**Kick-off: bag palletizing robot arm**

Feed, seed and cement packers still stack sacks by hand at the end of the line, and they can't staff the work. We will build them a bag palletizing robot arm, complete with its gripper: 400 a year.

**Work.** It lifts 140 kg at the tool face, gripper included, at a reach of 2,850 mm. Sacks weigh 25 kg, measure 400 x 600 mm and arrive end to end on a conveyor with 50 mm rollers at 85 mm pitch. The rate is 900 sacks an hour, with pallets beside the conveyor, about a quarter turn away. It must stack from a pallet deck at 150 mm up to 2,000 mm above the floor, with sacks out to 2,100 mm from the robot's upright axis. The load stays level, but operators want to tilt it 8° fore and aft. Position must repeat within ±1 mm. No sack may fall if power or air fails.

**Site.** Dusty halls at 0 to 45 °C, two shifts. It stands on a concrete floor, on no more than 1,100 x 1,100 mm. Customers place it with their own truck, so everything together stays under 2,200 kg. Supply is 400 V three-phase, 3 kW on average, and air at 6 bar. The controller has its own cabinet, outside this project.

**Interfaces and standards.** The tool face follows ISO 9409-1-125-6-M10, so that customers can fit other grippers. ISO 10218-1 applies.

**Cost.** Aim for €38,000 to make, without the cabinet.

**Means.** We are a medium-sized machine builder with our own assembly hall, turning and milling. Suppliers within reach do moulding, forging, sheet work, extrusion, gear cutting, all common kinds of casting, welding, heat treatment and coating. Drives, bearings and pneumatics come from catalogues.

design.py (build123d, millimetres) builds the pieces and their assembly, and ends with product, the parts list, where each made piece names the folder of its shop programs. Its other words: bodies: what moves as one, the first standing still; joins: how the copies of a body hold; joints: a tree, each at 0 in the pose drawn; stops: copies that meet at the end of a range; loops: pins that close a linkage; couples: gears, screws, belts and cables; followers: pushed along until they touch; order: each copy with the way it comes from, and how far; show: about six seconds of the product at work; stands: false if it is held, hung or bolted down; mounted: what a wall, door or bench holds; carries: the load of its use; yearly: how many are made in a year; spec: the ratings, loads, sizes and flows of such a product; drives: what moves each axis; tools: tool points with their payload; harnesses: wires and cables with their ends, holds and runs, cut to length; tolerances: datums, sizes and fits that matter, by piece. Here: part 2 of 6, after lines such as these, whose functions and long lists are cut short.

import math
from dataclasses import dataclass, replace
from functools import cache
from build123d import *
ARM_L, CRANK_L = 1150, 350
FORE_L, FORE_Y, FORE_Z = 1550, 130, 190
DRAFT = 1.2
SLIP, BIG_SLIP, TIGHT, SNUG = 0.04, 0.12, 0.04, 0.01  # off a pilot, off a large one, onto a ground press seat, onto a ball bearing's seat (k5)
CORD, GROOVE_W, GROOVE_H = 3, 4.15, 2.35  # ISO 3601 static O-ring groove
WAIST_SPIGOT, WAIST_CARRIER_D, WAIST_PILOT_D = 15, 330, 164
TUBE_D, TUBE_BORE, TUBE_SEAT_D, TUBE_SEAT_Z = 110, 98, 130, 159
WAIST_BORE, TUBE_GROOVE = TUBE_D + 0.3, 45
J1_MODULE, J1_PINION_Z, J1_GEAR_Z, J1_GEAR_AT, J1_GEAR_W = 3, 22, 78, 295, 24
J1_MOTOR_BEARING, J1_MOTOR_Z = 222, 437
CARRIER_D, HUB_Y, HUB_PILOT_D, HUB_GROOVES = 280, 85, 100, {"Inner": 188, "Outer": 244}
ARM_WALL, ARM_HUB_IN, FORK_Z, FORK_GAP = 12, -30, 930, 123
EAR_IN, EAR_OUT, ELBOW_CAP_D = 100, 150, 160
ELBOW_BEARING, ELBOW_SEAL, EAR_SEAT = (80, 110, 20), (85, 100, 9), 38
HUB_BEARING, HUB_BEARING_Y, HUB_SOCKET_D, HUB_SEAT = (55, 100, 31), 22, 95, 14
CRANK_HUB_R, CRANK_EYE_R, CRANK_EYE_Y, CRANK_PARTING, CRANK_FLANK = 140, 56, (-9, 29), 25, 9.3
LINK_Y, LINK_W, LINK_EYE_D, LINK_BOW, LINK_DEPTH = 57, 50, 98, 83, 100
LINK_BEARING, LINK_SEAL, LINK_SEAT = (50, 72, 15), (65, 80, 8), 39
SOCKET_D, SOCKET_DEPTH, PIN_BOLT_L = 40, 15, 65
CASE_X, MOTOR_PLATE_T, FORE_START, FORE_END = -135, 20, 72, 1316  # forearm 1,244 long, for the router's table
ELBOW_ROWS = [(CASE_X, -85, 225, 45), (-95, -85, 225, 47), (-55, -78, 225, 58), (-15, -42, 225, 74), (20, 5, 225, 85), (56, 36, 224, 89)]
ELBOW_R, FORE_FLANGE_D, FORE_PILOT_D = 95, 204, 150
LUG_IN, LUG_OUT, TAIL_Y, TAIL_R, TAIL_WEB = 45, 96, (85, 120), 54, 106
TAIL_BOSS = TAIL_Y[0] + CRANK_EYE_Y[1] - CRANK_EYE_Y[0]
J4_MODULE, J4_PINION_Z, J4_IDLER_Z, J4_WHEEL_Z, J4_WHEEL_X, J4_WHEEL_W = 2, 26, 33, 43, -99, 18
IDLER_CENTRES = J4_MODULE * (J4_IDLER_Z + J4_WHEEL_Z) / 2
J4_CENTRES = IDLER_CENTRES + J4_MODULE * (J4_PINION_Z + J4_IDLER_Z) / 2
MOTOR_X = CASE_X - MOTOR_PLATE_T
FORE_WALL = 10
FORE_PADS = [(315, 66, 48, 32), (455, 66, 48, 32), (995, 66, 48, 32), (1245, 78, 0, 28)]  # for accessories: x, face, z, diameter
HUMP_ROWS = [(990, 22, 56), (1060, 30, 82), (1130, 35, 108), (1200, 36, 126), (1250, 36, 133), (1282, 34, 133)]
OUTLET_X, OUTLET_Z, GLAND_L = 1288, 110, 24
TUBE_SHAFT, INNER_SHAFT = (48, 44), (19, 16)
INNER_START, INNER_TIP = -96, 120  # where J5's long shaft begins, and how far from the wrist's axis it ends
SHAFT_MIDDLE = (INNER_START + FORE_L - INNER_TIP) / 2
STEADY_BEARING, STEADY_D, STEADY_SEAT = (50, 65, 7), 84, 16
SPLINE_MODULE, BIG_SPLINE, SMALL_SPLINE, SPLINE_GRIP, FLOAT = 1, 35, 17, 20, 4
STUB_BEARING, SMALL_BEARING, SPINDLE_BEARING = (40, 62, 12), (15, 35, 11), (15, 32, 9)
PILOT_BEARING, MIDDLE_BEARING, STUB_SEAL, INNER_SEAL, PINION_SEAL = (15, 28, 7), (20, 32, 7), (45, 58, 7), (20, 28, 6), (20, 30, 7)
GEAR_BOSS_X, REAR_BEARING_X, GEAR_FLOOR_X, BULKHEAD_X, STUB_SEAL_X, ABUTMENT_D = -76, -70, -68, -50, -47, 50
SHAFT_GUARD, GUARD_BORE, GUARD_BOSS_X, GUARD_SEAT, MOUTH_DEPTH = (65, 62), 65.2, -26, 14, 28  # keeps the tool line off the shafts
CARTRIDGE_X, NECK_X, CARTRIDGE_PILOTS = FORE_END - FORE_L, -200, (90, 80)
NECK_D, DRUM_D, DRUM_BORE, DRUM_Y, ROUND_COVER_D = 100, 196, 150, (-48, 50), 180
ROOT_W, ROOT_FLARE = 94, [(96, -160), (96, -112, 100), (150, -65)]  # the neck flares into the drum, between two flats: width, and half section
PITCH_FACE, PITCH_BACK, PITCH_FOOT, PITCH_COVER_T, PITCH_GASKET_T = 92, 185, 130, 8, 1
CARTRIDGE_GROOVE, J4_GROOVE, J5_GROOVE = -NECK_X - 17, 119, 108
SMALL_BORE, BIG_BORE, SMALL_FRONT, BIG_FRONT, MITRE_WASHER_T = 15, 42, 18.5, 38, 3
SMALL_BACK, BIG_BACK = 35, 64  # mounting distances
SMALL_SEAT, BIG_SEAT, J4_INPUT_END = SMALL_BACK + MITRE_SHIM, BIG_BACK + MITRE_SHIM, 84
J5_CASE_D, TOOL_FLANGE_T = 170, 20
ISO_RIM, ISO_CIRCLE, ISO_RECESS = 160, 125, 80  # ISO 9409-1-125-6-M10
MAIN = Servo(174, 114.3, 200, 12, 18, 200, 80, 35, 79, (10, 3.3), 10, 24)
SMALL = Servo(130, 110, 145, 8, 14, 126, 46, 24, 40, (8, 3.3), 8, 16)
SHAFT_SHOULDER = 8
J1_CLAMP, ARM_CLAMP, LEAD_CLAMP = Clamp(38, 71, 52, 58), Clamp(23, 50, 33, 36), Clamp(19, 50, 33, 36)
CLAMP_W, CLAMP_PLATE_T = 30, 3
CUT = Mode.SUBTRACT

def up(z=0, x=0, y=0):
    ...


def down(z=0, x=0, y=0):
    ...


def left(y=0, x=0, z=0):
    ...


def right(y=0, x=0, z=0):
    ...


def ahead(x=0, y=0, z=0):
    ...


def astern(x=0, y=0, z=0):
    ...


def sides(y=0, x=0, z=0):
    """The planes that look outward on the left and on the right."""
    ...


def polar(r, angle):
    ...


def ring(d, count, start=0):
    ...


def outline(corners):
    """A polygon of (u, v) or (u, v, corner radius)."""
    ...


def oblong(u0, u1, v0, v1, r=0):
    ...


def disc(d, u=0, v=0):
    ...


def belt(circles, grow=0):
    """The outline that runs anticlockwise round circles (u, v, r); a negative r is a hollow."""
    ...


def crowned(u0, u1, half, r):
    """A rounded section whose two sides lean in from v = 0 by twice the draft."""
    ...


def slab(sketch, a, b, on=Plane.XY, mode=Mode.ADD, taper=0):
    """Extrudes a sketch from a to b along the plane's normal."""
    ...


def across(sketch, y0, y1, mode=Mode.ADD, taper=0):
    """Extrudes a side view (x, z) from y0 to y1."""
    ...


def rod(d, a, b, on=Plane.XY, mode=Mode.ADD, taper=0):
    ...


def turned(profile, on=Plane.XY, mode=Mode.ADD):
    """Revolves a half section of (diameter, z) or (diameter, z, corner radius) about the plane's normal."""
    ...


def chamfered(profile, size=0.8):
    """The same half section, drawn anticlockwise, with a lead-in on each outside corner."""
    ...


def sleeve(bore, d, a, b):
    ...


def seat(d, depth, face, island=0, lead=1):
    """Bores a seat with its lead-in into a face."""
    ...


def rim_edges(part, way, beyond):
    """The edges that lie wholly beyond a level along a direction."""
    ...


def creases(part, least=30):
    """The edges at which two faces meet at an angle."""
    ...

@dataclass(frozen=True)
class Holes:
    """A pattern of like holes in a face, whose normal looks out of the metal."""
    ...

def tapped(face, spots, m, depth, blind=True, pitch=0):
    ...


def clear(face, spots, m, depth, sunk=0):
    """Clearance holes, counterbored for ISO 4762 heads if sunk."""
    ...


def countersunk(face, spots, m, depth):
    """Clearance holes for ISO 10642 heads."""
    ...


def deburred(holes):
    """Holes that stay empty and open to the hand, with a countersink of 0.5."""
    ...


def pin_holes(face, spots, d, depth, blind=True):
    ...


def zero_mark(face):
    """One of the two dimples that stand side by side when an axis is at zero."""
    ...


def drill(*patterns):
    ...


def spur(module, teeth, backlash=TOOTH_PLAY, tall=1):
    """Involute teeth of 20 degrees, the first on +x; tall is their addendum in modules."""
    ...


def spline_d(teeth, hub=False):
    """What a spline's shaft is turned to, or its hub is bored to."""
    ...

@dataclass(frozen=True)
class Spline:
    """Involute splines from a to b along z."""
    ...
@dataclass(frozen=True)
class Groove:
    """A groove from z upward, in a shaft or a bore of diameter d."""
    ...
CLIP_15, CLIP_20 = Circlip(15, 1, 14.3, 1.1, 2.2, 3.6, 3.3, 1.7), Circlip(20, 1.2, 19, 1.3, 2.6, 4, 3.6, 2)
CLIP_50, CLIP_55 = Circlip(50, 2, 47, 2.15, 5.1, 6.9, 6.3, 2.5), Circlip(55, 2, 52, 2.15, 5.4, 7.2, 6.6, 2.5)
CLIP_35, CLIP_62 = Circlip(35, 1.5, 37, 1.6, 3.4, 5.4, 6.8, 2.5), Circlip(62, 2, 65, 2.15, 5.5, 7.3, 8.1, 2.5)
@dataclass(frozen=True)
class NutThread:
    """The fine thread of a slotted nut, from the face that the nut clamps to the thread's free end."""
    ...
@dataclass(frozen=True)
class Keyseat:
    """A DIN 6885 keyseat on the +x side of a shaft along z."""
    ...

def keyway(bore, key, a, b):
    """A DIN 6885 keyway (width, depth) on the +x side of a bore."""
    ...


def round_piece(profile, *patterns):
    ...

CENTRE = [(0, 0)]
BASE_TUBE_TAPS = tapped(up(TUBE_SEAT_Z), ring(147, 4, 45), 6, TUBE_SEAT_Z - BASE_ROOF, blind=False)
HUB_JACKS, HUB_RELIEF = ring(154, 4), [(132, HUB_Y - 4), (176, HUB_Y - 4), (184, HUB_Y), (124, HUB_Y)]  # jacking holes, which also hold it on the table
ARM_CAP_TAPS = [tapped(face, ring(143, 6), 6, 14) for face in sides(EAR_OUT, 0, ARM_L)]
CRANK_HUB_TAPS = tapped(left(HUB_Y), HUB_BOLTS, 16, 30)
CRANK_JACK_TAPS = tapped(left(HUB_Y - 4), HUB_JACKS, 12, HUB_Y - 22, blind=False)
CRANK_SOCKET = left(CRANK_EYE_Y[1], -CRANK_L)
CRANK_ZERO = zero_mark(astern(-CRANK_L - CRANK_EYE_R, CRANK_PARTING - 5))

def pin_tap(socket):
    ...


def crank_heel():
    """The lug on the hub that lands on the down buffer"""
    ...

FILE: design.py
@cache
def crank_skin():
    side = belt([(0, 0, CRANK_HUB_R), (-220, 230, -150), (-CRANK_L, 0, CRANK_EYE_R), (-220, -230, -150)])
    plan = outline([(160, 18), (160, HUB_Y - 3), (-135, HUB_Y - 3, 40), (-240, CRANK_EYE_Y[1] - 2, 80), (-420, CRANK_EYE_Y[1] - 2),
                    (-420, CRANK_EYE_Y[0]), (-235, CRANK_EYE_Y[0], 80), (-175, 18, 60)])
    with BuildPart() as p:
        across(side, CRANK_PARTING, 100, taper=2)
        across(side, CRANK_PARTING, -20, taper=2)
        slab(plan, -200, 200, mode=Mode.INTERSECT)
        fillet([e for e in creases(p.part) if e.center().Y < CRANK_PARTING], 5)
        across(crank_heel(), CRANK_PARTING, HUB_Y - 8, taper=DRAFT)
        rod(2 * CRANK_HUB_R - 16, HUB_Y - 8, HUB_Y, left(), taper=5)
        rod(84, CRANK_PARTING, CRANK_EYE_Y[1], left(0, -CRANK_L), taper=5)
        turned(HUB_RELIEF, left(), CUT)
        rod(HUB_PILOT_D + 8, HUB_BEARING_Y - 5, HUB_BEARING_Y + 2, left(), CUT, taper=45)  # leads the hub bearing in
    return p.part


def make_crank():
    with BuildPart() as p:
        add(crank_skin())
        seat(HUB_PILOT_D, HUB_Y, left(HUB_Y))  # one bore for the reducer's pilot and the hub bearing
        seat(SOCKET_D, SOCKET_DEPTH, CRANK_SOCKET)
        drill(CRANK_HUB_TAPS, CRANK_JACK_TAPS, pin_tap(CRANK_SOCKET), CRANK_ZERO)
    return p.part


LINK_FACES = [left(LINK_W / 2), right(-LINK_W / 2, 0, ARM_L)]  # where the caps sit
LINK_BACKS = [right(-LINK_W / 2), left(LINK_W / 2, 0, ARM_L)]  # where the seals sit
LINK_ZERO = zero_mark(astern(-LINK_EYE_D / 2 - 0.5, 14 - LINK_W / 2))
LINK_WEB_HOLES = clear(left(7), [(-LINK_BOW, -z) for z in (265, ARM_L - 265)], 6, 14)  # hold it on the table
LINK_CAP_TAPS = [tapped(face, ring(85, 4, 45), 5, 13) for face in LINK_FACES]


@cache
def link_skin():
    front, back = LINK_DEPTH / 2 - LINK_BOW, -LINK_DEPTH / 2 - LINK_BOW
    side = outline([(36, 14), (front, 200, 220), (front, ARM_L - 200, 220), (36, ARM_L - 14), (-34, ARM_L + 16), (back, ARM_L - 175, 220),
                    (back, 175, 220), (-34, -16)])
    with BuildPart() as pocket:
        across(oblong(back + 16, front - 16, 228, ARM_L - 228, 28), LINK_W / 2, 7, taper=10)
        fillet(rim_edges(pocket.part, (0, -1, 0), -8), 6)
    with BuildPart() as p:
        for way in (1, -1):
            across(side, 0, way * (LINK_W / 2 - 3), taper=1)
        fillet([e for e in creases(p.part) if abs(e.center().Y) > 20 and 20 < e.center().Z < ARM_L - 20], 8)
        add([pocket.part, pocket.part.mirror(Plane.XZ)], mode=CUT)
        for z in (0, ARM_L):
            turned([(0, -LINK_W / 2), (LINK_EYE_D, -LINK_W / 2), (LINK_EYE_D + 1.5, 0), (LINK_EYE_D, LINK_W / 2), (0, LINK_W / 2)], left(0, 0, z))
    return p.part


def make_rear_link():
    with BuildPart() as p:
        add(link_skin())
        for face, back in zip(LINK_FACES, LINK_BACKS):
            seat(LINK_BEARING[1], LINK_SEAT, face)
            seat(*LINK_SEAL[1:], back)
            rod(LINK_SEAL[0] + 2, -LINK_W, 0, face, CUT)
        drill(*LINK_CAP_TAPS, LINK_WEB_HOLES, LINK_ZERO)
    return p.part


# ================================================================ elbow housing
PLATE_BOLTS = [(u, way * v) for u, v in ((66, 70), (-68, 84), (-178, 78)) for way in (1, -1)]
PLATE_DOWELS = [(-100, 81), (-120, -81)]
PIN_BOLTS = ring(54, 4, 45)
PIN_PILOT_D = 30
FORE_BOLTS = ring(182, 12, 15)
ELBOW_PLATE_TAPS = tapped(astern(CASE_X, FORE_Y, FORE_Z), PLATE_BOLTS, 8, 18)
ELBOW_DOWELS = pin_holes(astern(CASE_X, FORE_Y, FORE_Z), PLATE_DOWELS, 8, 14)
FORE_PIN_Z, WRIST_PIN_Z = 91, -62  # the dowels that keep the wrist from rolling about the forearm
ELBOW_FORE_DOWEL = pin_holes(ahead(FORE_START, FORE_Y, FORE_Z + FORE_PIN_Z), CENTRE, 8, 14)
ELBOW_FORE_TAPS = tapped(ahead(FORE_START, FORE_Y, FORE_Z), FORE_BOLTS, 10, 22)
ELBOW_PIN_TAPS = [tapped(face, PIN_BOLTS, 12, LUG_OUT - LUG_IN, blind=False) for face in sides(LUG_OUT)]
TAIL_SOCKET, GEAR_BOSS = right(TAIL_Y[0], -CRANK_L), astern(GEAR_BOSS_X, FORE_Y, FORE_Z)
TAIL_POCKET = [(-175, 4, 32), (-212, 2, 28)]
TAIL_HOLES = deburred(Holes(left(TAIL_WEB), [(x, -z) for x, z, _ in TAIL_POCKET], 9, TAIL_WEB - LUG_IN))  # on its neutral axis; they hold it on the table
IDLER_SEAT, IDLER_SEAT_D = astern(GEAR_BOSS_X, FORE_Y - IDLER_CENTRES, FORE_Z), 16
REAR_SHOULDER = REAR_BEARING_X + STUB_BEARING[2]
BRACKET_SCREWS = [(-118, 62), (-118, 92)]
ELBOW_BRACKET_TAPS = tapped(right(-LUG_OUT), BRACKET_SCREWS, 8, 16)
ELBOW_PORT = tapped(up(FORE_Z + ELBOW_R + 5, -105, FORE_Y), CENTRE, 10, 20, blind=False, pitch=1)
ELBOW_DRAIN = tapped(left(FORE_Y + ELBOW_R + 6, -105, FORE_Z), CENTRE, 10, 21, blind=False, pitch=1)
ELBOW_PAD_TAP = deburred(tapped(right(-46, 0, FORE_Z), CENTRE, 10, 16))  # for accessories
ELBOW_VENTS = tapped(ahead(BULKHEAD_X, FORE_Y, FORE_Z), [(0, 54), (0, -54)], 10, 18, blind=False, pitch=1)  # hold it on the table, and are plugged after
ELBOW_CLAMP_TAPS = tapped(Plane((-115, -8, 43), (-1, 0, 0), (0, 0, -1)), ARM_CLAMP.screws, 6, 13)
GUIDE_BAR_D, GUIDE_BAR_AT = 14, (-50, 64)  # keeps the tool line's way back out of the flexing loop


def elbow_section(x, y0, y1, r, less=0):
    return ahead(x, 0, FORE_Z) * crowned(y0 + less, y1 - less, ELBOW_R - less, r - less)


@cache
def elbow_skin():
    with BuildPart() as knuckle:
        across(belt([(0, 0, 68), (38, 105, 28), (-112, 130, 20), (-110, -15, 22)]), 3 - LUG_OUT, LUG_OUT - 3)
        fillet(creases(knuckle.part), 14)
    with BuildPart() as tail:
        across(belt([(-40, 0, 62), (-92, 78, 30), (-190, 112, -50), (-CRANK_L, 0, TAIL_R)]), 0, 140)
        slab(outline([(40, LUG_IN + 1), (40, LUG_OUT - 5), (-100, LUG_OUT - 5, 60), (-190, TAIL_Y[1], 60), (-420, TAIL_Y[1]), (-420, TAIL_Y[0] + 2),
                      (-255, TAIL_Y[0] + 2, 60), (-190, LUG_IN + 1, 60)]), -100, 200, mode=Mode.INTERSECT)
        fillet(creases(tail.part), 8)
        across(belt(TAIL_POCKET), TAIL_Y[1], TAIL_WEB, CUT, taper=15)
    with BuildPart() as p:
        loft([elbow_section(*row) for row in ELBOW_ROWS])
        turned([(0, 36), (FORE_FLANGE_D - 22, 36), (FORE_FLANGE_D, 42, 4), (FORE_FLANGE_D, FORE_START), (0, FORE_START)], ahead(0, FORE_Y, FORE_Z))
        add([knuckle.part, tail.part])
        rod(104, -LUG_OUT, LUG_OUT, left())
        rod(84, TAIL_Y[0], TAIL_Y[0] + 5, left(0, -CRANK_L))
        rod(90, TAIL_Y[1] - 2, TAIL_BOSS, left(0, -CRANK_L), taper=45)
        across(oblong(-130, -106, 48, 106, 10), -LUG_OUT, -70)
        rod(30, FORE_Z + ELBOW_R - 8, FORE_Z + ELBOW_R + 5, up(0, -105, FORE_Y), taper=10)
        rod(44, -12, 0, ELBOW_DRAIN.face, taper=20)
        rod(44, -56, 0, ELBOW_PAD_TAP.face, taper=6)
    return p.part


@cache
def elbow_room():
    axis = ahead(0, FORE_Y, FORE_Z)
    with BuildPart() as p:
        slab(belt([(0, 0, 82), (-J4_CENTRES, 0, 66)]), CASE_X - 30, GEAR_FLOOR_X, axis)  # gear room
        slab(belt([(0, 0, 41), (-IDLER_CENTRES, 0, 18)]), GEAR_BOSS_X, GEAR_FLOOR_X + 2, axis, CUT)
        turned([(0, BULKHEAD_X), (FORE_PILOT_D + 14, BULKHEAD_X, 15), (FORE_PILOT_D + 14, 10), (FORE_PILOT_D - 5, 30),
                (FORE_PILOT_D - 5, FORE_START + 30), (0, FORE_START + 30)], axis)
        slab(outline([(BULKHEAD_X, -54, 6), (-18, -20, 6), (-18, 100), (BULKHEAD_X, 100)]), FORE_Z - 62, FORE_Z + 62)
        rod(80, BULKHEAD_X - 2, GUARD_BOSS_X, axis, CUT)
        rod(ABUTMENT_D - 4, CASE_X, 0, axis)
        slab(oblong(-LUG_IN, LUG_IN, -100, 92, 12), CASE_X - 5, 90, ahead())  # between the lugs
        slab(outline([(-20, 70), (40, 70), (130, 150), (80, 180), (-20, 105)]), -10, 40, ahead())  # way for the tool line
        rod(34, 20, 62, ahead(0, 73, 160), taper=8)  # eases its turn into the forearm
        slab(oblong(-CLAMP_W / 2, CLAMP_W / 2, -60, 60), -19, 0, ELBOW_CLAMP_TAPS.face, CUT)  # the clamp's bridge
        across(disc(GUIDE_BAR_D, *GUIDE_BAR_AT), -LUG_OUT, LUG_OUT, CUT)
    return p.part


def make_elbow_housing():
    with BuildPart() as p:
        add(elbow_skin())
        add(elbow_room(), mode=CUT)
        seat(FORE_PILOT_D, 8, ahead(FORE_START, FORE_Y, FORE_Z))
        seat(STUB_BEARING[1], REAR_SHOULDER - GEAR_BOSS_X, GEAR_BOSS)
        rod(CLIP_62.root, 0, CLIP_62.slot, astern(REAR_BEARING_X, FORE_Y, FORE_Z), CUT)
        seat(STUB_SEAL[1], STUB_SEAL_X - REAR_SHOULDER, astern(REAR_SHOULDER, FORE_Y, FORE_Z), lead=0.5)
        seat(IDLER_SEAT_D, BULKHEAD_X - GEAR_BOSS_X + 1, IDLER_SEAT, lead=0.5)
        rod(ABUTMENT_D, REAR_BEARING_X, GUARD_BOSS_X, ahead(0, FORE_Y, FORE_Z), CUT)
        seat(GUARD_BORE, GUARD_SEAT, ahead(GUARD_BOSS_X, FORE_Y, FORE_Z))
        for face in sides(LUG_OUT):
            seat(PIN_PILOT_D, 14, face)
        seat(SOCKET_D, SOCKET_DEPTH, TAIL_SOCKET)
        drill(ELBOW_PLATE_TAPS, ELBOW_DOWELS, ELBOW_FORE_TAPS, ELBOW_FORE_DOWEL, *ELBOW_PIN_TAPS, pin_tap(TAIL_SOCKET), ELBOW_BRACKET_TAPS,
              ELBOW_PAD_TAP, ELBOW_PORT, ELBOW_DRAIN, ELBOW_VENTS, TAIL_HOLES, ELBOW_CLAMP_TAPS)
    return p.part


# ================================================================ forearm
WRIST_BOLTS = [polar(71, middle + a) for middle in (0, 180) for a in (-46, -22, 22, 46)]  # clear of hump and ribs
FORE_FLANGE_T, MOUTH_FLANGE_T = 20, 23
FORE_BOLT_HOLES = clear(ahead(FORE_START + FORE_FLANGE_T), FORE_BOLTS, 10, FORE_FLANGE_T)
FORE_WRIST_HOLES = clear(astern(FORE_END - MOUTH_FLANGE_T), WRIST_BOLTS, 10, MOUTH_FLANGE_T)
FORE_DOWELS = [pin_holes(astern(FORE_START, 0, FORE_PIN_Z), CENTRE, 8, 14), pin_holes(ahead(FORE_END, 0, WRIST_PIN_Z), CENTRE, 8, 15)]
FORE_PAD_TAPS = [deburred(tapped(face, CENTRE, 8, 10)) for x, y, z, _ in FORE_PADS for face in sides(y, x, z)]
STEADY_BOSS, STEADY_FACE = STEADY_D / 2 + 6, 76
FORE_STEADY_TAPS = [tapped(face, CENTRE, 12, STEADY_FACE - STEADY_BOSS, blind=False) for face in sides(STEADY_FACE, SHAFT_MIDDLE)]
FORE_OUTLET = tapped(ahead(OUTLET_X, 0, OUTLET_Z), CENTRE, 25, 22, blind=False, pitch=1.5)


def hump(less=0):
    rows = HUMP_ROWS[:-1] + [(HUMP_ROWS[-1][0] - less, *HUMP_ROWS[-1][1:])]
    loft([Plane((x, 0, 0), (0, 0, 1), (1, 0, 0)) * crowned(0, top - less, half - less, half - less - 4) for x, half, top in rows])


@cache
def forearm_skin():
    flange = FORE_START + FORE_FLANGE_T
    with BuildPart() as p:
        turned([(0, FORE_START), (FORE_FLANGE_D, FORE_START), (FORE_FLANGE_D, flange - 2), (158, 165, 150), (154, 600, 5000),
                (118, FORE_END - 40, 20), (164, FORE_END - 24, 4), (164, FORE_END), (0, FORE_END)], Plane((0, 0, 0), (0, 0, -1), (1, 0, 0)))
        hump()
        rod(40, OUTLET_X - 20, OUTLET_X, ahead(0, 0, OUTLET_Z))
        for x, y, z, d in FORE_PADS:
            for face in sides(0, x, z):
                rod(d, 0, y, face, taper=3)
        for taps in FORE_STEADY_TAPS:
            rod(26, -5, 0, taps.face, taper=30)
        for way in (1, -1):  # ribs to the wrist flange
            loft([ahead(x) * outline([(way * 40, -16), (way * y, -9, 5), (way * y, 9, 5), (way * 40, 16)]) for x, y in ((1090, 60), (FORE_END - 15, 79))])
    return p.part


@cache
def forearm_room():
    with BuildPart() as p:
        wall = 2 * FORE_WALL
        turned([(0, FORE_START - 40), (FORE_PILOT_D - 5, FORE_START - 40), (FORE_PILOT_D - 5, 120), (158 - wall, 175), (154 - wall, 600),
                (119 - wall, FORE_END - 60, 20), (GUARD_BORE - 5, FORE_END - MOUTH_DEPTH + 5), (GUARD_BORE - 5, FORE_END + 40), (0, FORE_END + 40)],
               Plane((0, 0, 0), (0, 0, -1), (1, 0, 0)))
        hump(FORE_WALL)
        for face in sides(0, SHAFT_MIDDLE):
            rod(32, STEADY_FACE, STEADY_BOSS, face, CUT, taper=10)
    return p.part


def forearm_scallops():
    """The pockets for both flanges' bolt heads."""
    # A shell core forms the washers' seats, flat and without draft, since no spot facer reaches behind the flanges
    with BuildPart() as p:
        for u, v in FORE_BOLTS:
            slab(belt([(u, v, 11.5), (1.2 * u, 1.2 * v, 13)]), FORE_START + FORE_FLANGE_T, 190, ahead())
        for u, v in WRIST_BOLTS:
            slab(belt([(u, v, 11), (1.2 * u, 1.2 * v, 12)]), 0, 30, FORE_WRIST_HOLES.face)
    return p.part


def make_forearm():
    with BuildPart() as p:
        add(forearm_skin())
        add([forearm_room(), forearm_scallops()], mode=CUT)
        seat(FORE_PILOT_D, 8, astern(FORE_START))
        seat(CARTRIDGE_PILOTS[0], 10, ahead(FORE_END))
        rod(GUARD_BORE, -MOUTH_DEPTH, 0, ahead(FORE_END), CUT)
        drill(FORE_BOLT_HOLES, FORE_WRIST_HOLES, *FORE_DOWELS, *FORE_PAD_TAPS, *FORE_STEADY_TAPS, FORE_OUTLET)
    return p.part


# ================================================================ wrist castings
NECK_FLANGE_T = 22
PITCH_CASE_BOLTS = [polar(87, middle + 25 * (k - 2.5)) for middle in (90, 270) for k in range(6)]  # clear of the neck's grease room
PITCH_OUTPUT_BOLTS, ROUND_COVER_SCREWS = ring(106, 8, 22.5), ring(166, 6, 30)
WRIST_BOLT_TAPS = tapped(astern(NECK_X), WRIST_BOLTS, 10, NECK_FLANGE_T, blind=False)
WRIST_DOWEL = pin_holes(astern(NECK_X, 0, WRIST_PIN_Z), CENTRE, 8, 15)
WRIST_ZERO = zero_mark(down(1 - DRUM_D / 2, 0, DRUM_Y[0] + 8))
WRIST_CASE_TAPS = tapped(right(DRUM_Y[0]), PITCH_CASE_BOLTS, 8, 16)
NECK_PORTS = [tapped(face, [(-122, 0), (-150, 0)], 10, 15, blind=False, pitch=1) for face in sides(NECK_D / 2 + 1)]  # grease ports, in pairs that hold it on the table
WRIST_COVER_TAPS = tapped(left(DRUM_Y[1]), ROUND_COVER_SCREWS, 5, 12)


@cache
def wrist_skin():
    neck = Plane((0, 0, 0), (0, 0, -1), (1, 0, 0))
    with BuildPart() as p:
        turned([(0, ROOT_FLARE[0][1]), *ROOT_FLARE, (0, ROOT_FLARE[-1][1])], neck)
        across(oblong(NECK_X, 0, -DRUM_D / 2, DRUM_D / 2), -ROOT_W / 2, ROOT_W / 2, Mode.INTERSECT)
        turned([(0, DRUM_Y[0]), (DRUM_D - 3, DRUM_Y[0]), (DRUM_D, 0), (DRUM_D - 3, DRUM_Y[1] - 4, 5), (ROUND_COVER_D + 2, DRUM_Y[1]), (0, DRUM_Y[1])], left())
        turned([(0, NECK_X), (120, NECK_X), (120, NECK_X + NECK_FLANGE_T), (NECK_D, NECK_X + NECK_FLANGE_T, 3), (NECK_D - 10, -95),
                (NECK_D - 10, -70), (0, -70)], neck)
        lobes = [(*spot, 11) for spot in WRIST_BOLTS]
        slab(belt([*lobes[:4], (0, 5, 68), *lobes[4:], (0, -5, 68)]), NECK_X, NECK_X + NECK_FLANGE_T, ahead())
        for ports in NECK_PORTS:
            slab(belt([(*spot, 11) for spot in ports.spots]), -8, 0, ports.face, taper=15)
    return p.part


def make_wrist_body():
    with BuildPart() as p:
        add(wrist_skin())
        rod(DRUM_BORE - 5, *DRUM_Y, left(), CUT)
        rod(CARTRIDGE_PILOTS[1] - 5, NECK_X, 0, ahead(), CUT)
        seat(DRUM_BORE, 9, left(DRUM_Y[1]))
        seat(DRUM_BORE, 9, right(DRUM_Y[0]))
        seat(CARTRIDGE_PILOTS[1], 22, astern(NECK_X))
        drill(WRIST_BOLT_TAPS, WRIST_DOWEL, WRIST_ZERO, WRIST_CASE_TAPS, WRIST_COVER_TAPS, *NECK_PORTS)
    return p.part


J5_CASE_BOLTS, J5_PILOT_D, J5_PILOT_H, PITCH_PILOT_D = ring(150, 8, 22.5), 100, 6, 82
PITCH_COVER = (-48, 48, -108, 66, 10)
PITCH_COVER_SCREWS = [(way * 41, z) for z in (58, -21, -100) for way in (1, -1)]
STRAP_Y, STRAP_SCREW_Z = 88, -121
PITCH_OUTPUT_TAPS = tapped(left(-PITCH_FACE), PITCH_OUTPUT_BOLTS, 10, 19)
PITCH_J5_TAPS = tapped(down(-PITCH_FOOT, 0, -FORE_Y), J5_CASE_BOLTS, 8, 20, blind=False)
PITCH_COVER_TAPS = tapped(right(-PITCH_BACK), PITCH_COVER_SCREWS, 5, 14)
PITCH_STRAP_TAPS = tapped(right(-FORE_Y - STRAP_Y), [(-10, STRAP_SCREW_Z), (10, STRAP_SCREW_Z)], 6, 14)
PITCH_PORT = tapped(up(73, 0, -FORE_Y), CENTRE, 20, 35, blind=False, pitch=1.5)
PITCH_ZERO = zero_mark(left(J5_CASE_D / 2 - FORE_Y, 0, 8 - PITCH_FOOT))


@cache
def pitch_skin():
    with BuildPart() as p:
        side = oblong(-53, 53, -118, 71, 15)
        across(side, -FORE_Y, -PITCH_FACE - 3, taper=2)
        across(side, -FORE_Y, -PITCH_BACK, taper=2)
        turned([(0, PITCH_FACE), (136, PITCH_FACE), (138, FORE_Y), (134, FORE_Y + 2), (0, FORE_Y + 2)], right())
        turned([(0, -PITCH_FOOT), (J5_CASE_D, -PITCH_FOOT), (J5_CASE_D, -112, 5), (100, -110), (0, -110)], up(0, 0, -FORE_Y))
        across(oblong(-20, 20, -PITCH_FOOT, -112), -FORE_Y - 70, -FORE_Y - STRAP_Y)
        rod(34, 60, 73, up(0, 0, -FORE_Y))
    return p.part


def pitch_room():
    with BuildPart() as p:
        across(oblong(-33, 33, -37, 40, 10), -106, -PITCH_BACK - 30)
        across(oblong(-33, 33, -94, -48, 10), -FORE_Y - 26, -PITCH_BACK - 30)
        rod(54, PITCH_FACE - 25, 110, right())
    return p.part

def make_pitch_housing():
    with BuildPart() as p:
        add(pitch_skin())
        add(pitch_room(), mode=CUT)
        seat(PITCH_PILOT_D, 5, left(-PITCH_FACE))
        seat(J5_PILOT_D, J5_PILOT_H + 0.2, down(-PITCH_FOOT, 0, -FORE_Y))
        seat(SMALL_BEARING[1], SMALL_BEARING[2], down(J5_PILOT_H + 0.2 - PITCH_FOOT, 0, -FORE_Y))
        rod(SPINDLE_BEARING[1], -PITCH_FOOT, -30, up(0, 0, -FORE_Y), CUT)
        drill(PITCH_OUTPUT_TAPS, PITCH_J5_TAPS, PITCH_COVER_TAPS, PITCH_STRAP_TAPS, PITCH_PORT, PITCH_ZERO)
    return p.part


# ================================================================ turned pieces: half sections of (diameter, z)
def ring_groove(d, z):
    """An O-ring groove from z upward in a spigot."""
    return Groove(d, d - 2 * GROOVE_H, z, GROOVE_W)


def face_groove(d, face):
    """An O-ring groove from a diameter outward in a face."""
    turned(sleeve(d, d + 2 * GROOVE_W, -GROOVE_H, 1), face, CUT)


def machined(profile, features, *patterns):
    """A turned piece with its grooves, splines and keyseats, and its holes."""
    with BuildPart() as p:
        turned(profile)
        for feature in features:
            feature.cut()
        drill(*patterns)
    return p.part


CABLE_TUBE = chamfered([(TUBE_BORE, -20), (TUBE_SEAT_D - BIG_SLIP, -20), (TUBE_SEAT_D - BIG_SLIP, 0), (WAIST_PILOT_D - 1, 0), (WAIST_PILOT_D - 1, 8),
                        (TUBE_D, 8), (TUBE_D, 192), (TUBE_BORE, 192)], 1.5)
TUBE_HOLES = countersunk(up(8), BASE_TUBE_TAPS.spots, 6, 8)


def make_cable_tube():
    return machined(CABLE_TUBE, [ring_groove(WAIST_BORE, TUBE_GROOVE)], TUBE_HOLES)


CENTRE_GEAR_BORE, CENTRE_GEAR_SCREWS = 122, ring(140, 8)
CENTRE_GEAR = chamfered(sleeve(CENTRE_GEAR_BORE, J1_MODULE * (J1_GEAR_Z + 2), 0, J1_GEAR_W))
CENTRE_GEAR_HOLES = clear(up(J1_GEAR_W), CENTRE_GEAR_SCREWS, 6, J1_GEAR_W)


def pinion_profile(module, teeth, width, length, hub, well, servo):
    """A pinion whose long hub sits against the shoulder of a motor's shaft, with a well for the end screw."""
    floor = length - (servo.shaft_l - SHAFT_SHOULDER) - 1
    return chamfered([(well, 0), (module * (teeth + 2), 0), (module * (teeth + 2), width), (hub, width), (hub, length), (servo.shaft, length),
                      (servo.shaft, floor), (well, floor)])


J1_PINION_L, J4_PINION_L = J1_MOTOR_Z - SHAFT_SHOULDER - J1_GEAR_AT + 1, J4_WHEEL_X + J4_WHEEL_W + 1 - MOTOR_X - SHAFT_SHOULDER
J1_PINION = pinion_profile(J1_MODULE, J1_PINION_Z, J1_GEAR_W + 2, J1_PINION_L, 56, 42, MAIN)
J4_PINION = pinion_profile(J4_MODULE, J4_PINION_Z, J4_WHEEL_W + 2, J4_PINION_L, 42, 32, SMALL)
STUB_D, J4_WHEEL_L = STUB_BEARING[0], REAR_BEARING_X - J4_WHEEL_X
J4_WHEEL = chamfered([(STUB_D, 0), (J4_MODULE * (J4_WHEEL_Z + 2), 0), (J4_MODULE * (J4_WHEEL_Z + 2), J4_WHEEL_W), (48, J4_WHEEL_W),
                      (48, J4_WHEEL_L), (STUB_D, J4_WHEEL_L)])
IDLER_W, IDLER_BORE = 2 * SMALL_BEARING[2] + 2, SMALL_BEARING[1] - SNUG
IDLER_X = J4_WHEEL_X + (J4_WHEEL_W - IDLER_W) / 2
J4_IDLER = chamfered([*sleeve(IDLER_BORE, J4_MODULE * (J4_IDLER_Z + 2), 0, IDLER_W), (IDLER_BORE, IDLER_W - SMALL_BEARING[2]),
                      (31, IDLER_W - SMALL_BEARING[2]), (31, SMALL_BEARING[2]), (IDLER_BORE, SMALL_BEARING[2])], 0.5)
IDLER_JOURNAL, IDLER_SHANK = SMALL_BEARING[0] - SNUG, IDLER_SEAT_D + TIGHT
IDLER_PIN = chamfered([(0, IDLER_X - 3.5), (IDLER_JOURNAL, IDLER_X - 3.5), (IDLER_JOURNAL, IDLER_X + IDLER_W), (21, IDLER_X + IDLER_W),
                       (21, GEAR_BOSS_X), (IDLER_SHANK, GEAR_BOSS_X), (IDLER_SHANK, BULKHEAD_X - 1), (0, BULKHEAD_X - 1)], 0.5)
IDLER_GROOVE = CLIP_15.groove(IDLER_X, -1)
STUB_KEY, SMALL_KEY = (6, 2.8), (5, 2.3)


# The hardened flanks are ground to ISO 1328 grade 6; they are hobbed to size here
def gear(profile, module, teeth, width, bore=0, key=None, holes=()):
    with BuildPart() as p:
        turned(profile)
        slab(disc(module * (teeth + 6)).cut(spur(module, teeth)), 0, width, mode=CUT)
        if key:
            keyway(bore, key, 0, max(z for _, z in profile))
        drill(*holes)
    return p.part


def make_centre_gear():
    return gear(CENTRE_GEAR, J1_MODULE, J1_GEAR_Z, J1_GEAR_W, holes=[CENTRE_GEAR_HOLES])


def make_j1_pinion():
    return gear(J1_PINION, J1_MODULE, J1_PINION_Z, J1_GEAR_W + 2, MAIN.shaft, MAIN.key)


def make_j4_pinion():
    return gear(J4_PINION, J4_MODULE, J4_PINION_Z, J4_WHEEL_W + 2, SMALL.shaft, SMALL.key)


def make_j4_idler():
    return gear(J4_IDLER, J4_MODULE, J4_IDLER_Z, IDLER_W)


def make_idler_pin():
    return machined(IDLER_PIN, [IDLER_GROOVE])


def make_j4_wheel():
    return gear(J4_WHEEL, J4_MODULE, J4_WHEEL_Z, J4_WHEEL_W, STUB_D, STUB_KEY)


SHIM_T = 0.4  # the shims' thickness is picked at assembly, and sets the bearings' preload
ELBOW_STEP, CUP_PROUD, ELBOW_PIN_D = EAR_OUT - EAR_SEAT - LUG_OUT, 2 * ELBOW_BEARING[2] - EAR_SEAT, ELBOW_BEARING[0] + TIGHT
ELBOW_PIN = chamfered([(0, -10), (PIN_PILOT_D - SLIP, -10), (PIN_PILOT_D - SLIP, 0), (95, 0), (95, 5), (ELBOW_SEAL[0], 5), (ELBOW_SEAL[0], ELBOW_STEP),
                       (ELBOW_PIN_D, ELBOW_STEP), (ELBOW_PIN_D, 56), (73, 56), (73, 33), (0, 33)])
ELBOW_PIN_HOLES = clear(up(33), PIN_BOLTS, 12, 33)
ELBOW_CAP = chamfered([(0, CUP_PROUD + 2), (102, CUP_PROUD + 2), (102, CUP_PROUD), (ELBOW_BEARING[1] + BIG_SLIP, CUP_PROUD),
                       (ELBOW_BEARING[1] + BIG_SLIP, SHIM_T), (ELBOW_CAP_D, SHIM_T), (ELBOW_CAP_D, 10), (0, 10)], 1)
ELBOW_CAP_HOLES = countersunk(up(10), ARM_CAP_TAPS[0].spots, 6, 10 - SHIM_T)
LINK_GAP = LINK_Y - LINK_W / 2 - CRANK_EYE_Y[1]
COLLAR_L = LINK_GAP + LINK_W - LINK_SEAT
LINK_PIN_D, PIN_SPIGOT_D, CONES_END = LINK_BEARING[0] + 2 * SNUG, SOCKET_D + TIGHT, COLLAR_L + 2 * LINK_BEARING[2]
PIN_END, PIN_WELL = CONES_END + 6.5, PIN_BOLT_L + 1 + CRANK_EYE_Y[0] - CRANK_EYE_Y[1]
LINK_PIN = chamfered([(21, 1 - SOCKET_DEPTH), (PIN_SPIGOT_D, 1 - SOCKET_DEPTH), (PIN_SPIGOT_D, 0), (LINK_SEAL[0], 0), (LINK_SEAL[0], COLLAR_L - 2),
                      (57, COLLAR_L - 2), (57, COLLAR_L), (LINK_PIN_D, COLLAR_L), (LINK_PIN_D, PIN_END), (33, PIN_END), (33, PIN_WELL),
                      (21, PIN_WELL)], 0.5)
LINK_PIN_GROOVE = CLIP_50.groove(CONES_END, 1)
LINK_CAP_SPIGOT = LINK_SEAT - 2 * LINK_BEARING[2]
LINK_CAP = chamfered([(0, -1), (65, -1), (65, -LINK_CAP_SPIGOT), (LINK_BEARING[1] - SLIP, -LINK_CAP_SPIGOT), (LINK_BEARING[1] - SLIP, SHIM_T),
                      (LINK_EYE_D + 2, SHIM_T), (LINK_EYE_D + 2, 7), (0, 7)], 0.6)
LINK_CAP_HOLES = countersunk(up(7), LINK_CAP_TAPS[0].spots, 5, 7 - SHIM_T)
# Grease goes in at each cap, through both bearings, and out under the seal's lip, which points outward.
ELBOW_CAP_PORT, LINK_CAP_PORT = tapped(up(10), CENTRE, 6, 8 - CUP_PROUD, blind=False), tapped(up(7), CENTRE, 6, 8, blind=False)
HUB_SHANK_D, HUB_NECK_D, HUB_JOURNAL_D = HUB_SOCKET_D + 2 * TIGHT, 66, HUB_BEARING[0] + 2 * SNUG
HUB_CLIP_GROOVE = CLIP_55.groove(HUB_BEARING_Y + HUB_BEARING[2], 1)
HUB_JOURNAL = chamfered([(0, 6.5 - HUB_Y), (HUB_PILOT_D - 0.5, 6.5 - HUB_Y), (HUB_PILOT_D - 0.5, HUB_SEAT - HUB_Y), (HUB_SHANK_D, HUB_SEAT - HUB_Y),
                         (HUB_SHANK_D, ARM_HUB_IN - 2), (HUB_SOCKET_D - 1, ARM_HUB_IN), (HUB_NECK_D + 6, ARM_HUB_IN + 4), (HUB_NECK_D, ARM_HUB_IN + 12),
                         (HUB_NECK_D, HUB_BEARING_Y), (HUB_JOURNAL_D, HUB_BEARING_Y), (HUB_JOURNAL_D, HUB_CLIP_GROOVE.z + 7), (0, HUB_CLIP_GROOVE.z + 7)], 0.5)


def make_hub_journal():
    """Pressed into the lower arm, where the reducer's pilot traps its head."""
    return machined(HUB_JOURNAL, [HUB_CLIP_GROOVE])


def make_elbow_pin():
    return round_piece(ELBOW_PIN, ELBOW_PIN_HOLES)


def make_elbow_cap():
    return round_piece(ELBOW_CAP, ELBOW_CAP_HOLES, ELBOW_CAP_PORT)


def make_link_pin():
    return machined(LINK_PIN, [LINK_PIN_GROOVE])


def make_link_cap():
    return round_piece(LINK_CAP, LINK_CAP_HOLES, LINK_CAP_PORT)


# The wrist's shafts and their cartridge are measured from the point where the mitre gears meet.
# Each is located by one bearing, between a shoulder and a circlip; its other bearing is free to slide.
SEAT_D, SMALL_SHAFT_D, SLEEVE_D = STUB_D + SNUG, SMALL_BORE + SNUG, BIG_BORE - SNUG
SLIDE, HOB_RUN_OUT, NOSE_Z, SLEEVE_BORE, STUB_BORE = 1.5, 12, 32.5, 30, 26
SMALL_SHOULDER, BIG_SHOULDER, PILOT_END = SMALL_SEAT + SMALL_BEARING[2], BIG_SEAT + STUB_BEARING[2], 103
CARTRIDGE_END = 8 - CARTRIDGE_X
# The front stub's nut stands clear of the cartridge, for a hook spanner; the cross sleeve's nut takes a KM8 socket.
FRONT_THREAD, SLEEVE_THREAD = NutThread(STUB_D, CARTRIDGE_END, CARTRIDGE_END + 10), NutThread(STUB_D, J4_INPUT_END, J4_INPUT_END + 10)
SPACER_END, CROSS_SHOULDER, PINION_SEAL_Z = FRONT_THREAD.face - STUB_BEARING[2], FORE_Y - SMALL_SEAT - SPINDLE_BEARING[2], PILOT_END - 11
CARTRIDGE = chamfered([(STUB_BEARING[1], BIG_SEAT - 7), (71, BIG_SEAT - 7), (71, -NECK_X - 20), (CARTRIDGE_PILOTS[1] - SLIP, -NECK_X - 20),
                       (CARTRIDGE_PILOTS[1] - SLIP, -NECK_X), (162, -NECK_X), (162, -CARTRIDGE_X), (CARTRIDGE_PILOTS[0] - SLIP, -CARTRIDGE_X),
                       (CARTRIDGE_PILOTS[0] - SLIP, CARTRIDGE_END), (STUB_BEARING[1], CARTRIDGE_END), (STUB_BEARING[1], SPACER_END - SLIDE),
                       (60, SPACER_END - SLIDE), (60, BIG_SHOULDER + 74), (57, BIG_SHOULDER + 74), (57, BIG_SHOULDER), (STUB_BEARING[1], BIG_SHOULDER)])
CARTRIDGE_GROOVES = [ring_groove(CARTRIDGE_PILOTS[1], CARTRIDGE_GROOVE), CLIP_62.groove(BIG_SEAT, -1)]
CARTRIDGE_HOLES = clear(up(-CARTRIDGE_X), WRIST_BOLTS, 10, NECK_X - CARTRIDGE_X)
CARTRIDGE_DOWEL = pin_holes(up(-CARTRIDGE_X), [(0, -WRIST_PIN_Z)], 8, NECK_X - CARTRIDGE_X, blind=False)
BEARING_SPACER = chamfered(sleeve(STUB_D + 0.2, 46, BIG_SHOULDER, SPACER_END), 0.4)

# The flange that a J4 mitre gear is clamped against, with the seat of a J5 bearing inside it.
NOSE = [(SLEEVE_BORE, SMALL_SHOULDER), (SMALL_BEARING[1], SMALL_SHOULDER), (SMALL_BEARING[1], NOSE_Z), (47, NOSE_Z), (47, BIG_FRONT), (SLEEVE_D, BIG_FRONT)]
NOSE_GROOVE, NOSE_KEY = CLIP_35.groove(SMALL_SEAT, -1), Keyseat(BIG_BORE, 6, 3.5, 12, 56)
STUB_SPLINE = Spline(BIG_SPLINE, FRONT_THREAD.end + HOB_RUN_OUT, FRONT_THREAD.end + 45)
FRONT_STUB = chamfered([*NOSE, (SLEEVE_D, BIG_BACK + 1), (SEAT_D, BIG_BACK + 1), (SEAT_D, BIG_SHOULDER + 2), (STUB_D, BIG_SHOULDER + 4),
                        (STUB_D, FRONT_THREAD.end - 1.5), (spline_d(BIG_SPLINE), FRONT_THREAD.end), (spline_d(BIG_SPLINE), STUB_SPLINE.b - 3),
                        (spline_d(BIG_SPLINE) - 6, STUB_SPLINE.b), (STUB_BORE + 3, STUB_SPLINE.b), (STUB_BORE, STUB_SPLINE.b - 3),
                        (STUB_BORE, PILOT_END + SLIDE), (PILOT_BEARING[1], PILOT_END + SLIDE), (PILOT_BEARING[1], PINION_SEAL_Z),
                        (SLEEVE_BORE, PINION_SEAL_Z)], 0.5)
FRONT_STUB_GROOVES = [NOSE_GROOVE, FRONT_THREAD.relief, Groove(spline_d(BIG_SPLINE), spline_d(BIG_SPLINE) - 5, FRONT_THREAD.end, HOB_RUN_OUT)]
CROSS_SLEEVE = chamfered([*NOSE, (SLEEVE_D, SLEEVE_THREAD.relief.z), (STUB_D, SLEEVE_THREAD.relief.z), (STUB_D, SLEEVE_THREAD.end - 1),
                          (STUB_D - 2, SLEEVE_THREAD.end), (SPINDLE_BEARING[1], SLEEVE_THREAD.end),
                          (SPINDLE_BEARING[1], CROSS_SHOULDER - SLIDE), (SLEEVE_BORE, CROSS_SHOULDER - SLIDE)], 0.5)
CROSS_SLEEVE_GROOVES, CROSS_SLEEVE_KEYS = [NOSE_GROOVE, SLEEVE_THREAD.relief], [NOSE_KEY, Keyseat(BIG_BORE, 6, 3.5, 12, BIG_SEAT + 6.5)]
SHAFT_START, SMALL_KEY_AT = SMALL_FRONT + 1.5, 27.5


def collared(d, collar, tip):
    """A small shaft with a collar between its two bearings."""
    return chamfered([(0, SHAFT_START), (SMALL_SHAFT_D, SHAFT_START), (SMALL_SHAFT_D, collar[0]), (d, collar[0]), (d, collar[1]),
                      (SMALL_SHAFT_D, collar[1]), (SMALL_SHAFT_D, tip), (0, tip)], 0.3)


def small_keys(*places):
    return [Keyseat(SMALL_BORE, 5, 3, 12, z) for z in places]


CROSS_SHAFT = collared(19, (SMALL_SHOULDER, CROSS_SHOULDER), FORE_Y - SHAFT_START)
CROSS_SHAFT_KEYS = small_keys(SMALL_KEY_AT, FORE_Y - SMALL_KEY_AT)
END_TAP, FAR_END_TAP = tapped(down(SHAFT_START), CENTRE, 6, 13), tapped(up(FORE_Y - SHAFT_START), CENTRE, 6, 13)
SPINDLE_COLLAR = (SMALL_SEAT + SPINDLE_BEARING[2], PITCH_FOOT - J5_PILOT_H - SMALL_BEARING[2])
SPINDLE = collared(19, SPINDLE_COLLAR, 158)
SPINDLE_KEYS, SPINDLE_GROOVE = small_keys(SMALL_KEY_AT, 147), CLIP_15.groove(PITCH_FOOT - J5_PILOT_H, 1)
MOUTH = 3  # the depth of the cone that leads J5's long shaft in
PINION_SPLINE = Spline(SMALL_SPLINE, INNER_TIP - FLOAT, INNER_TIP + SPLINE_GRIP + MOUTH, hub=True)
HUB_BORE = spline_d(SMALL_SPLINE, hub=True)
PINION_SHAFT = chamfered([(0, SHAFT_START), (SMALL_SHAFT_D, SHAFT_START), (SMALL_SHAFT_D, PILOT_END), (18, PILOT_END), (18, PILOT_END + 2),
                          (24, PILOT_END + 2), (24, PINION_SPLINE.b), (HUB_BORE + 2 * MOUTH, PINION_SPLINE.b), (HUB_BORE, PINION_SPLINE.b - MOUTH),
                          (HUB_BORE, PINION_SPLINE.a - 4), (0, PINION_SPLINE.a - 4)], 0.3)
PINION_SHAFT_KEYS = small_keys(SMALL_KEY_AT)
LAND_D, PILOT_START = INNER_SEAL[0] - 2 * SNUG, PILOT_END - PILOT_BEARING[2]
PINION_SPACER = chamfered([(SMALL_BORE + SLIP, SMALL_SHOULDER), (LAND_D, SMALL_SHOULDER), (LAND_D, PILOT_START - 3), (18.5, PILOT_START),
                           (SMALL_BORE + SLIP, PILOT_START)], 0.5)  # the seal between the two shafts runs on it


def make_bearing_cartridge():
    return machined(CARTRIDGE, CARTRIDGE_GROOVES, CARTRIDGE_HOLES, CARTRIDGE_DOWEL)


def make_bearing_spacer():
    return round_piece(BEARING_SPACER)


def make_front_stub():
    return machined(FRONT_STUB, [*FRONT_STUB_GROOVES, STUB_SPLINE, NOSE_KEY])


def make_cross_sleeve():
    return machined(CROSS_SLEEVE, CROSS_SLEEVE_GROOVES + CROSS_SLEEVE_KEYS)


def make_cross_shaft():
    return machined(CROSS_SHAFT, CROSS_SHAFT_KEYS, END_TAP, FAR_END_TAP)


def make_j5_spindle():
    return machined(SPINDLE, [*SPINDLE_KEYS, SPINDLE_GROOVE], END_TAP)


def make_pinion_shaft():
    return machined(PINION_SHAFT, [*PINION_SHAFT_KEYS, PINION_SPLINE], END_TAP)


def make_pinion_spacer():
    return round_piece(PINION_SPACER)


# The two long shafts are measured along the forearm. Each is two lengths of EN 10305-1 tube, laser-welded in collets to a middle piece
# and two ends, then straightened to 0.2 of run-out and balanced to ISO 21940 G 6.3.
SPIGOT_L, COUPLER_W, JOURNAL_W = 15, 30, 30
SPIGOT_D, INNER_SPIGOT_D = TUBE_SHAFT[1] - 0.2, INNER_SHAFT[1] - 0.2
END_L, TUBE_START, INNER_SEAL_X = 60, -16, INNER_START + 51
TUBE_L, INNER_L = SHAFT_MIDDLE - COUPLER_W / 2 - TUBE_START, SHAFT_MIDDLE - JOURNAL_W / 2 - INNER_START - END_L
TUBE_END = FORE_L - STUB_SPLINE.b - SPIGOT_L
FRONT_TUBE_L = TUBE_END - SHAFT_MIDDLE - COUPLER_W / 2
REAR_THREAD = NutThread(STUB_D, J4_WHEEL_X, J4_WHEEL_X - 9)
REAR_STUB = chamfered([(INNER_SEAL[1] + 0.5, REAR_THREAD.end), (STUB_D - 2, REAR_THREAD.end), (STUB_D, REAR_THREAD.end + 1), (STUB_D, J4_WHEEL_X - 1),
                       (SEAT_D, J4_WHEEL_X + 1), (SEAT_D, REAR_SHOULDER), (STUB_SEAL[0] - 1, REAR_SHOULDER), (STUB_SEAL[0], REAR_SHOULDER + 2),
                       (STUB_SEAL[0], TUBE_START - 20), (TUBE_SHAFT[0], TUBE_START - 20), (TUBE_SHAFT[0], TUBE_START), (SPIGOT_D, TUBE_START),
                       (SPIGOT_D, TUBE_START + SPIGOT_L), (41, TUBE_START + SPIGOT_L), (24, TUBE_START), (24, INNER_SEAL_X), (INNER_SEAL[1], INNER_SEAL_X),
                       (INNER_SEAL[1], INNER_SEAL_X - 8), (INNER_SEAL[1] + 0.5, INNER_SEAL_X - 9)], 0.5)
REAR_STUB_KEYS = [Keyseat(STUB_D, 6, 3.5, 12, J4_WHEEL_X + 10)]
TUBE_COUPLER = [(41, -COUPLER_W / 2 - SPIGOT_L), (SPIGOT_D, -COUPLER_W / 2 - SPIGOT_L), (SPIGOT_D, -COUPLER_W / 2), (TUBE_SHAFT[0], -COUPLER_W / 2)]
STEADY_SEAT_D, STEADY_SHOULDER = STEADY_BEARING[0] + 2 * SNUG, -STEADY_BEARING[2] / 2
TUBE_COUPLER = chamfered([(MIDDLE_BEARING[1], -12), *TUBE_COUPLER, (TUBE_SHAFT[0], -8), (53, -8), (53, STEADY_SHOULDER), (STEADY_SEAT_D, STEADY_SHOULDER),
                          (STEADY_SEAT_D, 6), (TUBE_SHAFT[0], 8), *[(d, -z) for d, z in TUBE_COUPLER[::-1]], (MIDDLE_BEARING[1], 12)], 0.5)
SLEEVE_SPLINE = Spline(BIG_SPLINE, FORE_L - STUB_SPLINE.b + 1, FORE_L - STUB_SPLINE.a + FLOAT, hub=True)
SPLINE_SLEEVE = chamfered([(39, TUBE_END - SPIGOT_L), (SPIGOT_D, TUBE_END - SPIGOT_L), (SPIGOT_D, TUBE_END), (TUBE_SHAFT[0], TUBE_END),
                           (TUBE_SHAFT[0], SLEEVE_SPLINE.b), (44, SLEEVE_SPLINE.b), (spline_d(BIG_SPLINE, hub=True), SLEEVE_SPLINE.b - 6),
                           (spline_d(BIG_SPLINE, hub=True), SLEEVE_SPLINE.a), (39, SLEEVE_SPLINE.a)], 0.5)
END_SPLINE = Spline(SMALL_SPLINE, 0, SPLINE_GRIP + FLOAT)
END_NECK = Groove(spline_d(SMALL_SPLINE), spline_d(SMALL_SPLINE) - 5, END_SPLINE.b, HOB_RUN_OUT)
SHAFT_END = chamfered([(0, 0), (END_NECK.root, 0), (END_NECK.d, 2.5), (END_NECK.d, END_L - 23), (LAND_D, END_L - 21), (LAND_D, END_L),
                       (INNER_SPIGOT_D, END_L), (INNER_SPIGOT_D, END_L + SPIGOT_L), (0, END_L + SPIGOT_L)], 0.5)
JOURNAL_SEAT_D, JOURNAL_SHOULDER = MIDDLE_BEARING[0] + SNUG, -MIDDLE_BEARING[2] / 2
SHAFT_JOURNAL = [(0, -JOURNAL_W / 2 - SPIGOT_L), (INNER_SPIGOT_D, -JOURNAL_W / 2 - SPIGOT_L), (INNER_SPIGOT_D, -JOURNAL_W / 2),
                 (INNER_SHAFT[0], -JOURNAL_W / 2), (INNER_SHAFT[0], -8)]
SHAFT_JOURNAL = chamfered([*SHAFT_JOURNAL, (23, -8), (23, JOURNAL_SHOULDER), (JOURNAL_SEAT_D, JOURNAL_SHOULDER), (JOURNAL_SEAT_D, 7),
                           *[(d, -z) for d, z in SHAFT_JOURNAL[::-1]]], 0.3)
JOURNAL_GROOVE = CLIP_20.groove(-JOURNAL_SHOULDER, 1)
COUPLING_BACK, COUPLING_FLOOR = MOTOR_X + SHAFT_SHOULDER, MOTOR_X + SMALL.shaft_l + 1
COUPLING_WEB, COUPLING_SPLINE = COUPLING_FLOOR + 5, Spline(SMALL_SPLINE, INNER_START - FLOAT, INNER_START + SPLINE_GRIP + MOUTH, hub=True)
SHAFT_COUPLING = chamfered([(SMALL.shaft, COUPLING_BACK), (40, COUPLING_BACK), (40, COUPLING_WEB - 1.5), (25, COUPLING_WEB - 1.5), (25, COUPLING_SPLINE.b),
                            (HUB_BORE + 2 * MOUTH, COUPLING_SPLINE.b), (HUB_BORE, COUPLING_SPLINE.b - MOUTH), (HUB_BORE, COUPLING_WEB),
                            (0, COUPLING_WEB), (0, COUPLING_FLOOR), (SMALL.shaft, COUPLING_FLOOR)], 0.5)
COUPLING_HOLE = clear(down(COUPLING_FLOOR), CENTRE, SMALL.end_tap, COUPLING_WEB - COUPLING_FLOOR)


def make_rear_stub():
    return machined(REAR_STUB, [REAR_THREAD.relief, *REAR_STUB_KEYS])


def make_tube_shaft():
    return round_piece(sleeve(*TUBE_SHAFT[::-1], 0, TUBE_L))


def make_front_tube():
    return round_piece(sleeve(*TUBE_SHAFT[::-1], 0, FRONT_TUBE_L))


def make_tube_coupler():
    return round_piece(TUBE_COUPLER)


def make_spline_sleeve():
    return machined(SPLINE_SLEEVE, [SLEEVE_SPLINE])


def make_inner_shaft():
    return round_piece(sleeve(*INNER_SHAFT[::-1], 0, INNER_L))


def make_shaft_end():
    return machined(SHAFT_END, [END_NECK, END_SPLINE])


def make_shaft_journal():
    return machined(SHAFT_JOURNAL, [JOURNAL_GROOVE])


def make_shaft_coupling():
    with BuildPart() as p:
        turned(SHAFT_COUPLING)
        COUPLING_SPLINE.cut()
        keyway(SMALL.shaft, SMALL.key, COUPLING_BACK, COUPLING_FLOOR - 2)
        drill(COUPLING_HOLE)
    return p.part


GUARD_START = GUARD_BOSS_X - GUARD_SEAT
SHAFT_GUARD_L, FRONT_GUARD_L = SHAFT_MIDDLE - STEADY_SEAT / 2 - 2 - GUARD_START, FORE_L - CARTRIDGE_END - FLOAT - SHAFT_MIDDLE - STEADY_SEAT / 2
STEADY_RING = [(STEADY_BEARING[1], -STEADY_SEAT / 2), (GUARD_BORE, -STEADY_SEAT / 2 - 1.5), (GUARD_BORE, -STEADY_SEAT / 2 - GUARD_SEAT),
               (72, -STEADY_SEAT / 2 - GUARD_SEAT), (STEADY_D, -12)]
STEADY_RING = chamfered([*STEADY_RING, *[(d, -z) for d, z in STEADY_RING[::-1]]])
STEADY_CONES = [Holes(face, CENTRE, 4, 5, blind=True, sink=10) for face in (ahead(STEADY_D / 2), astern(-STEADY_D / 2))]


def make_steady_ring():
    """The two guards centre it, and two cone-pointed screws through the forearm's sides hold it as in gimbals."""
    return round_piece(STEADY_RING, *STEADY_CONES)


def make_front_guard():
    return round_piece(sleeve(*SHAFT_GUARD[::-1], 0, FRONT_GUARD_L))


def make_shaft_guard():
    return round_piece(sleeve(*SHAFT_GUARD[::-1], 0, SHAFT_GUARD_L))


PILOT_RING = chamfered(sleeve(FORE_PILOT_D - 8, FORE_PILOT_D - BIG_SLIP, -7.8, 7.8))  # centres the forearm on the elbow


def make_pilot_ring():
    return round_piece(PILOT_RING)


ROUND_COVER_T, ROUND_COVER_GROOVE = 8, -6
ROUND_COVER = chamfered([(0, -2), (134, -2), (134, -8.5), (DRUM_BORE - BIG_SLIP, -8.5), (DRUM_BORE - BIG_SLIP, 0), (ROUND_COVER_D, 0),
                         (ROUND_COVER_D, ROUND_COVER_T), (0, ROUND_COVER_T)])
ROUND_COVER_HOLES = countersunk(up(ROUND_COVER_T), ROUND_COVER_SCREWS, 5, ROUND_COVER_T)
ROUND_COVER_PORT = tapped(up(ROUND_COVER_T), CENTRE, 10, ROUND_COVER_T + 2, blind=False, pitch=1)


def make_wrist_cover():
    return machined(ROUND_COVER, [ring_groove(DRUM_BORE, ROUND_COVER_GROOVE)], ROUND_COVER_HOLES, ROUND_COVER_PORT)


J5_OUTPUT_BOLTS, ISO_BOLTS, ISO_DOWEL = ring(100, 12, 15), ring(ISO_CIRCLE, 6, 30), [(ISO_CIRCLE / 2, 0)]
TOOL_FLANGE = chamfered(sleeve(ISO_RECESS, ISO_RIM, 0, TOOL_FLANGE_T))  # ISO 9409-1-125-6-M10
TOOL_FLANGE_HOLES = clear(down(), J5_OUTPUT_BOLTS, 8, TOOL_FLANGE_T, sunk=9)
TOOL_FLANGE_TAPS = tapped(down(), ISO_BOLTS, 10, TOOL_FLANGE_T, blind=False)
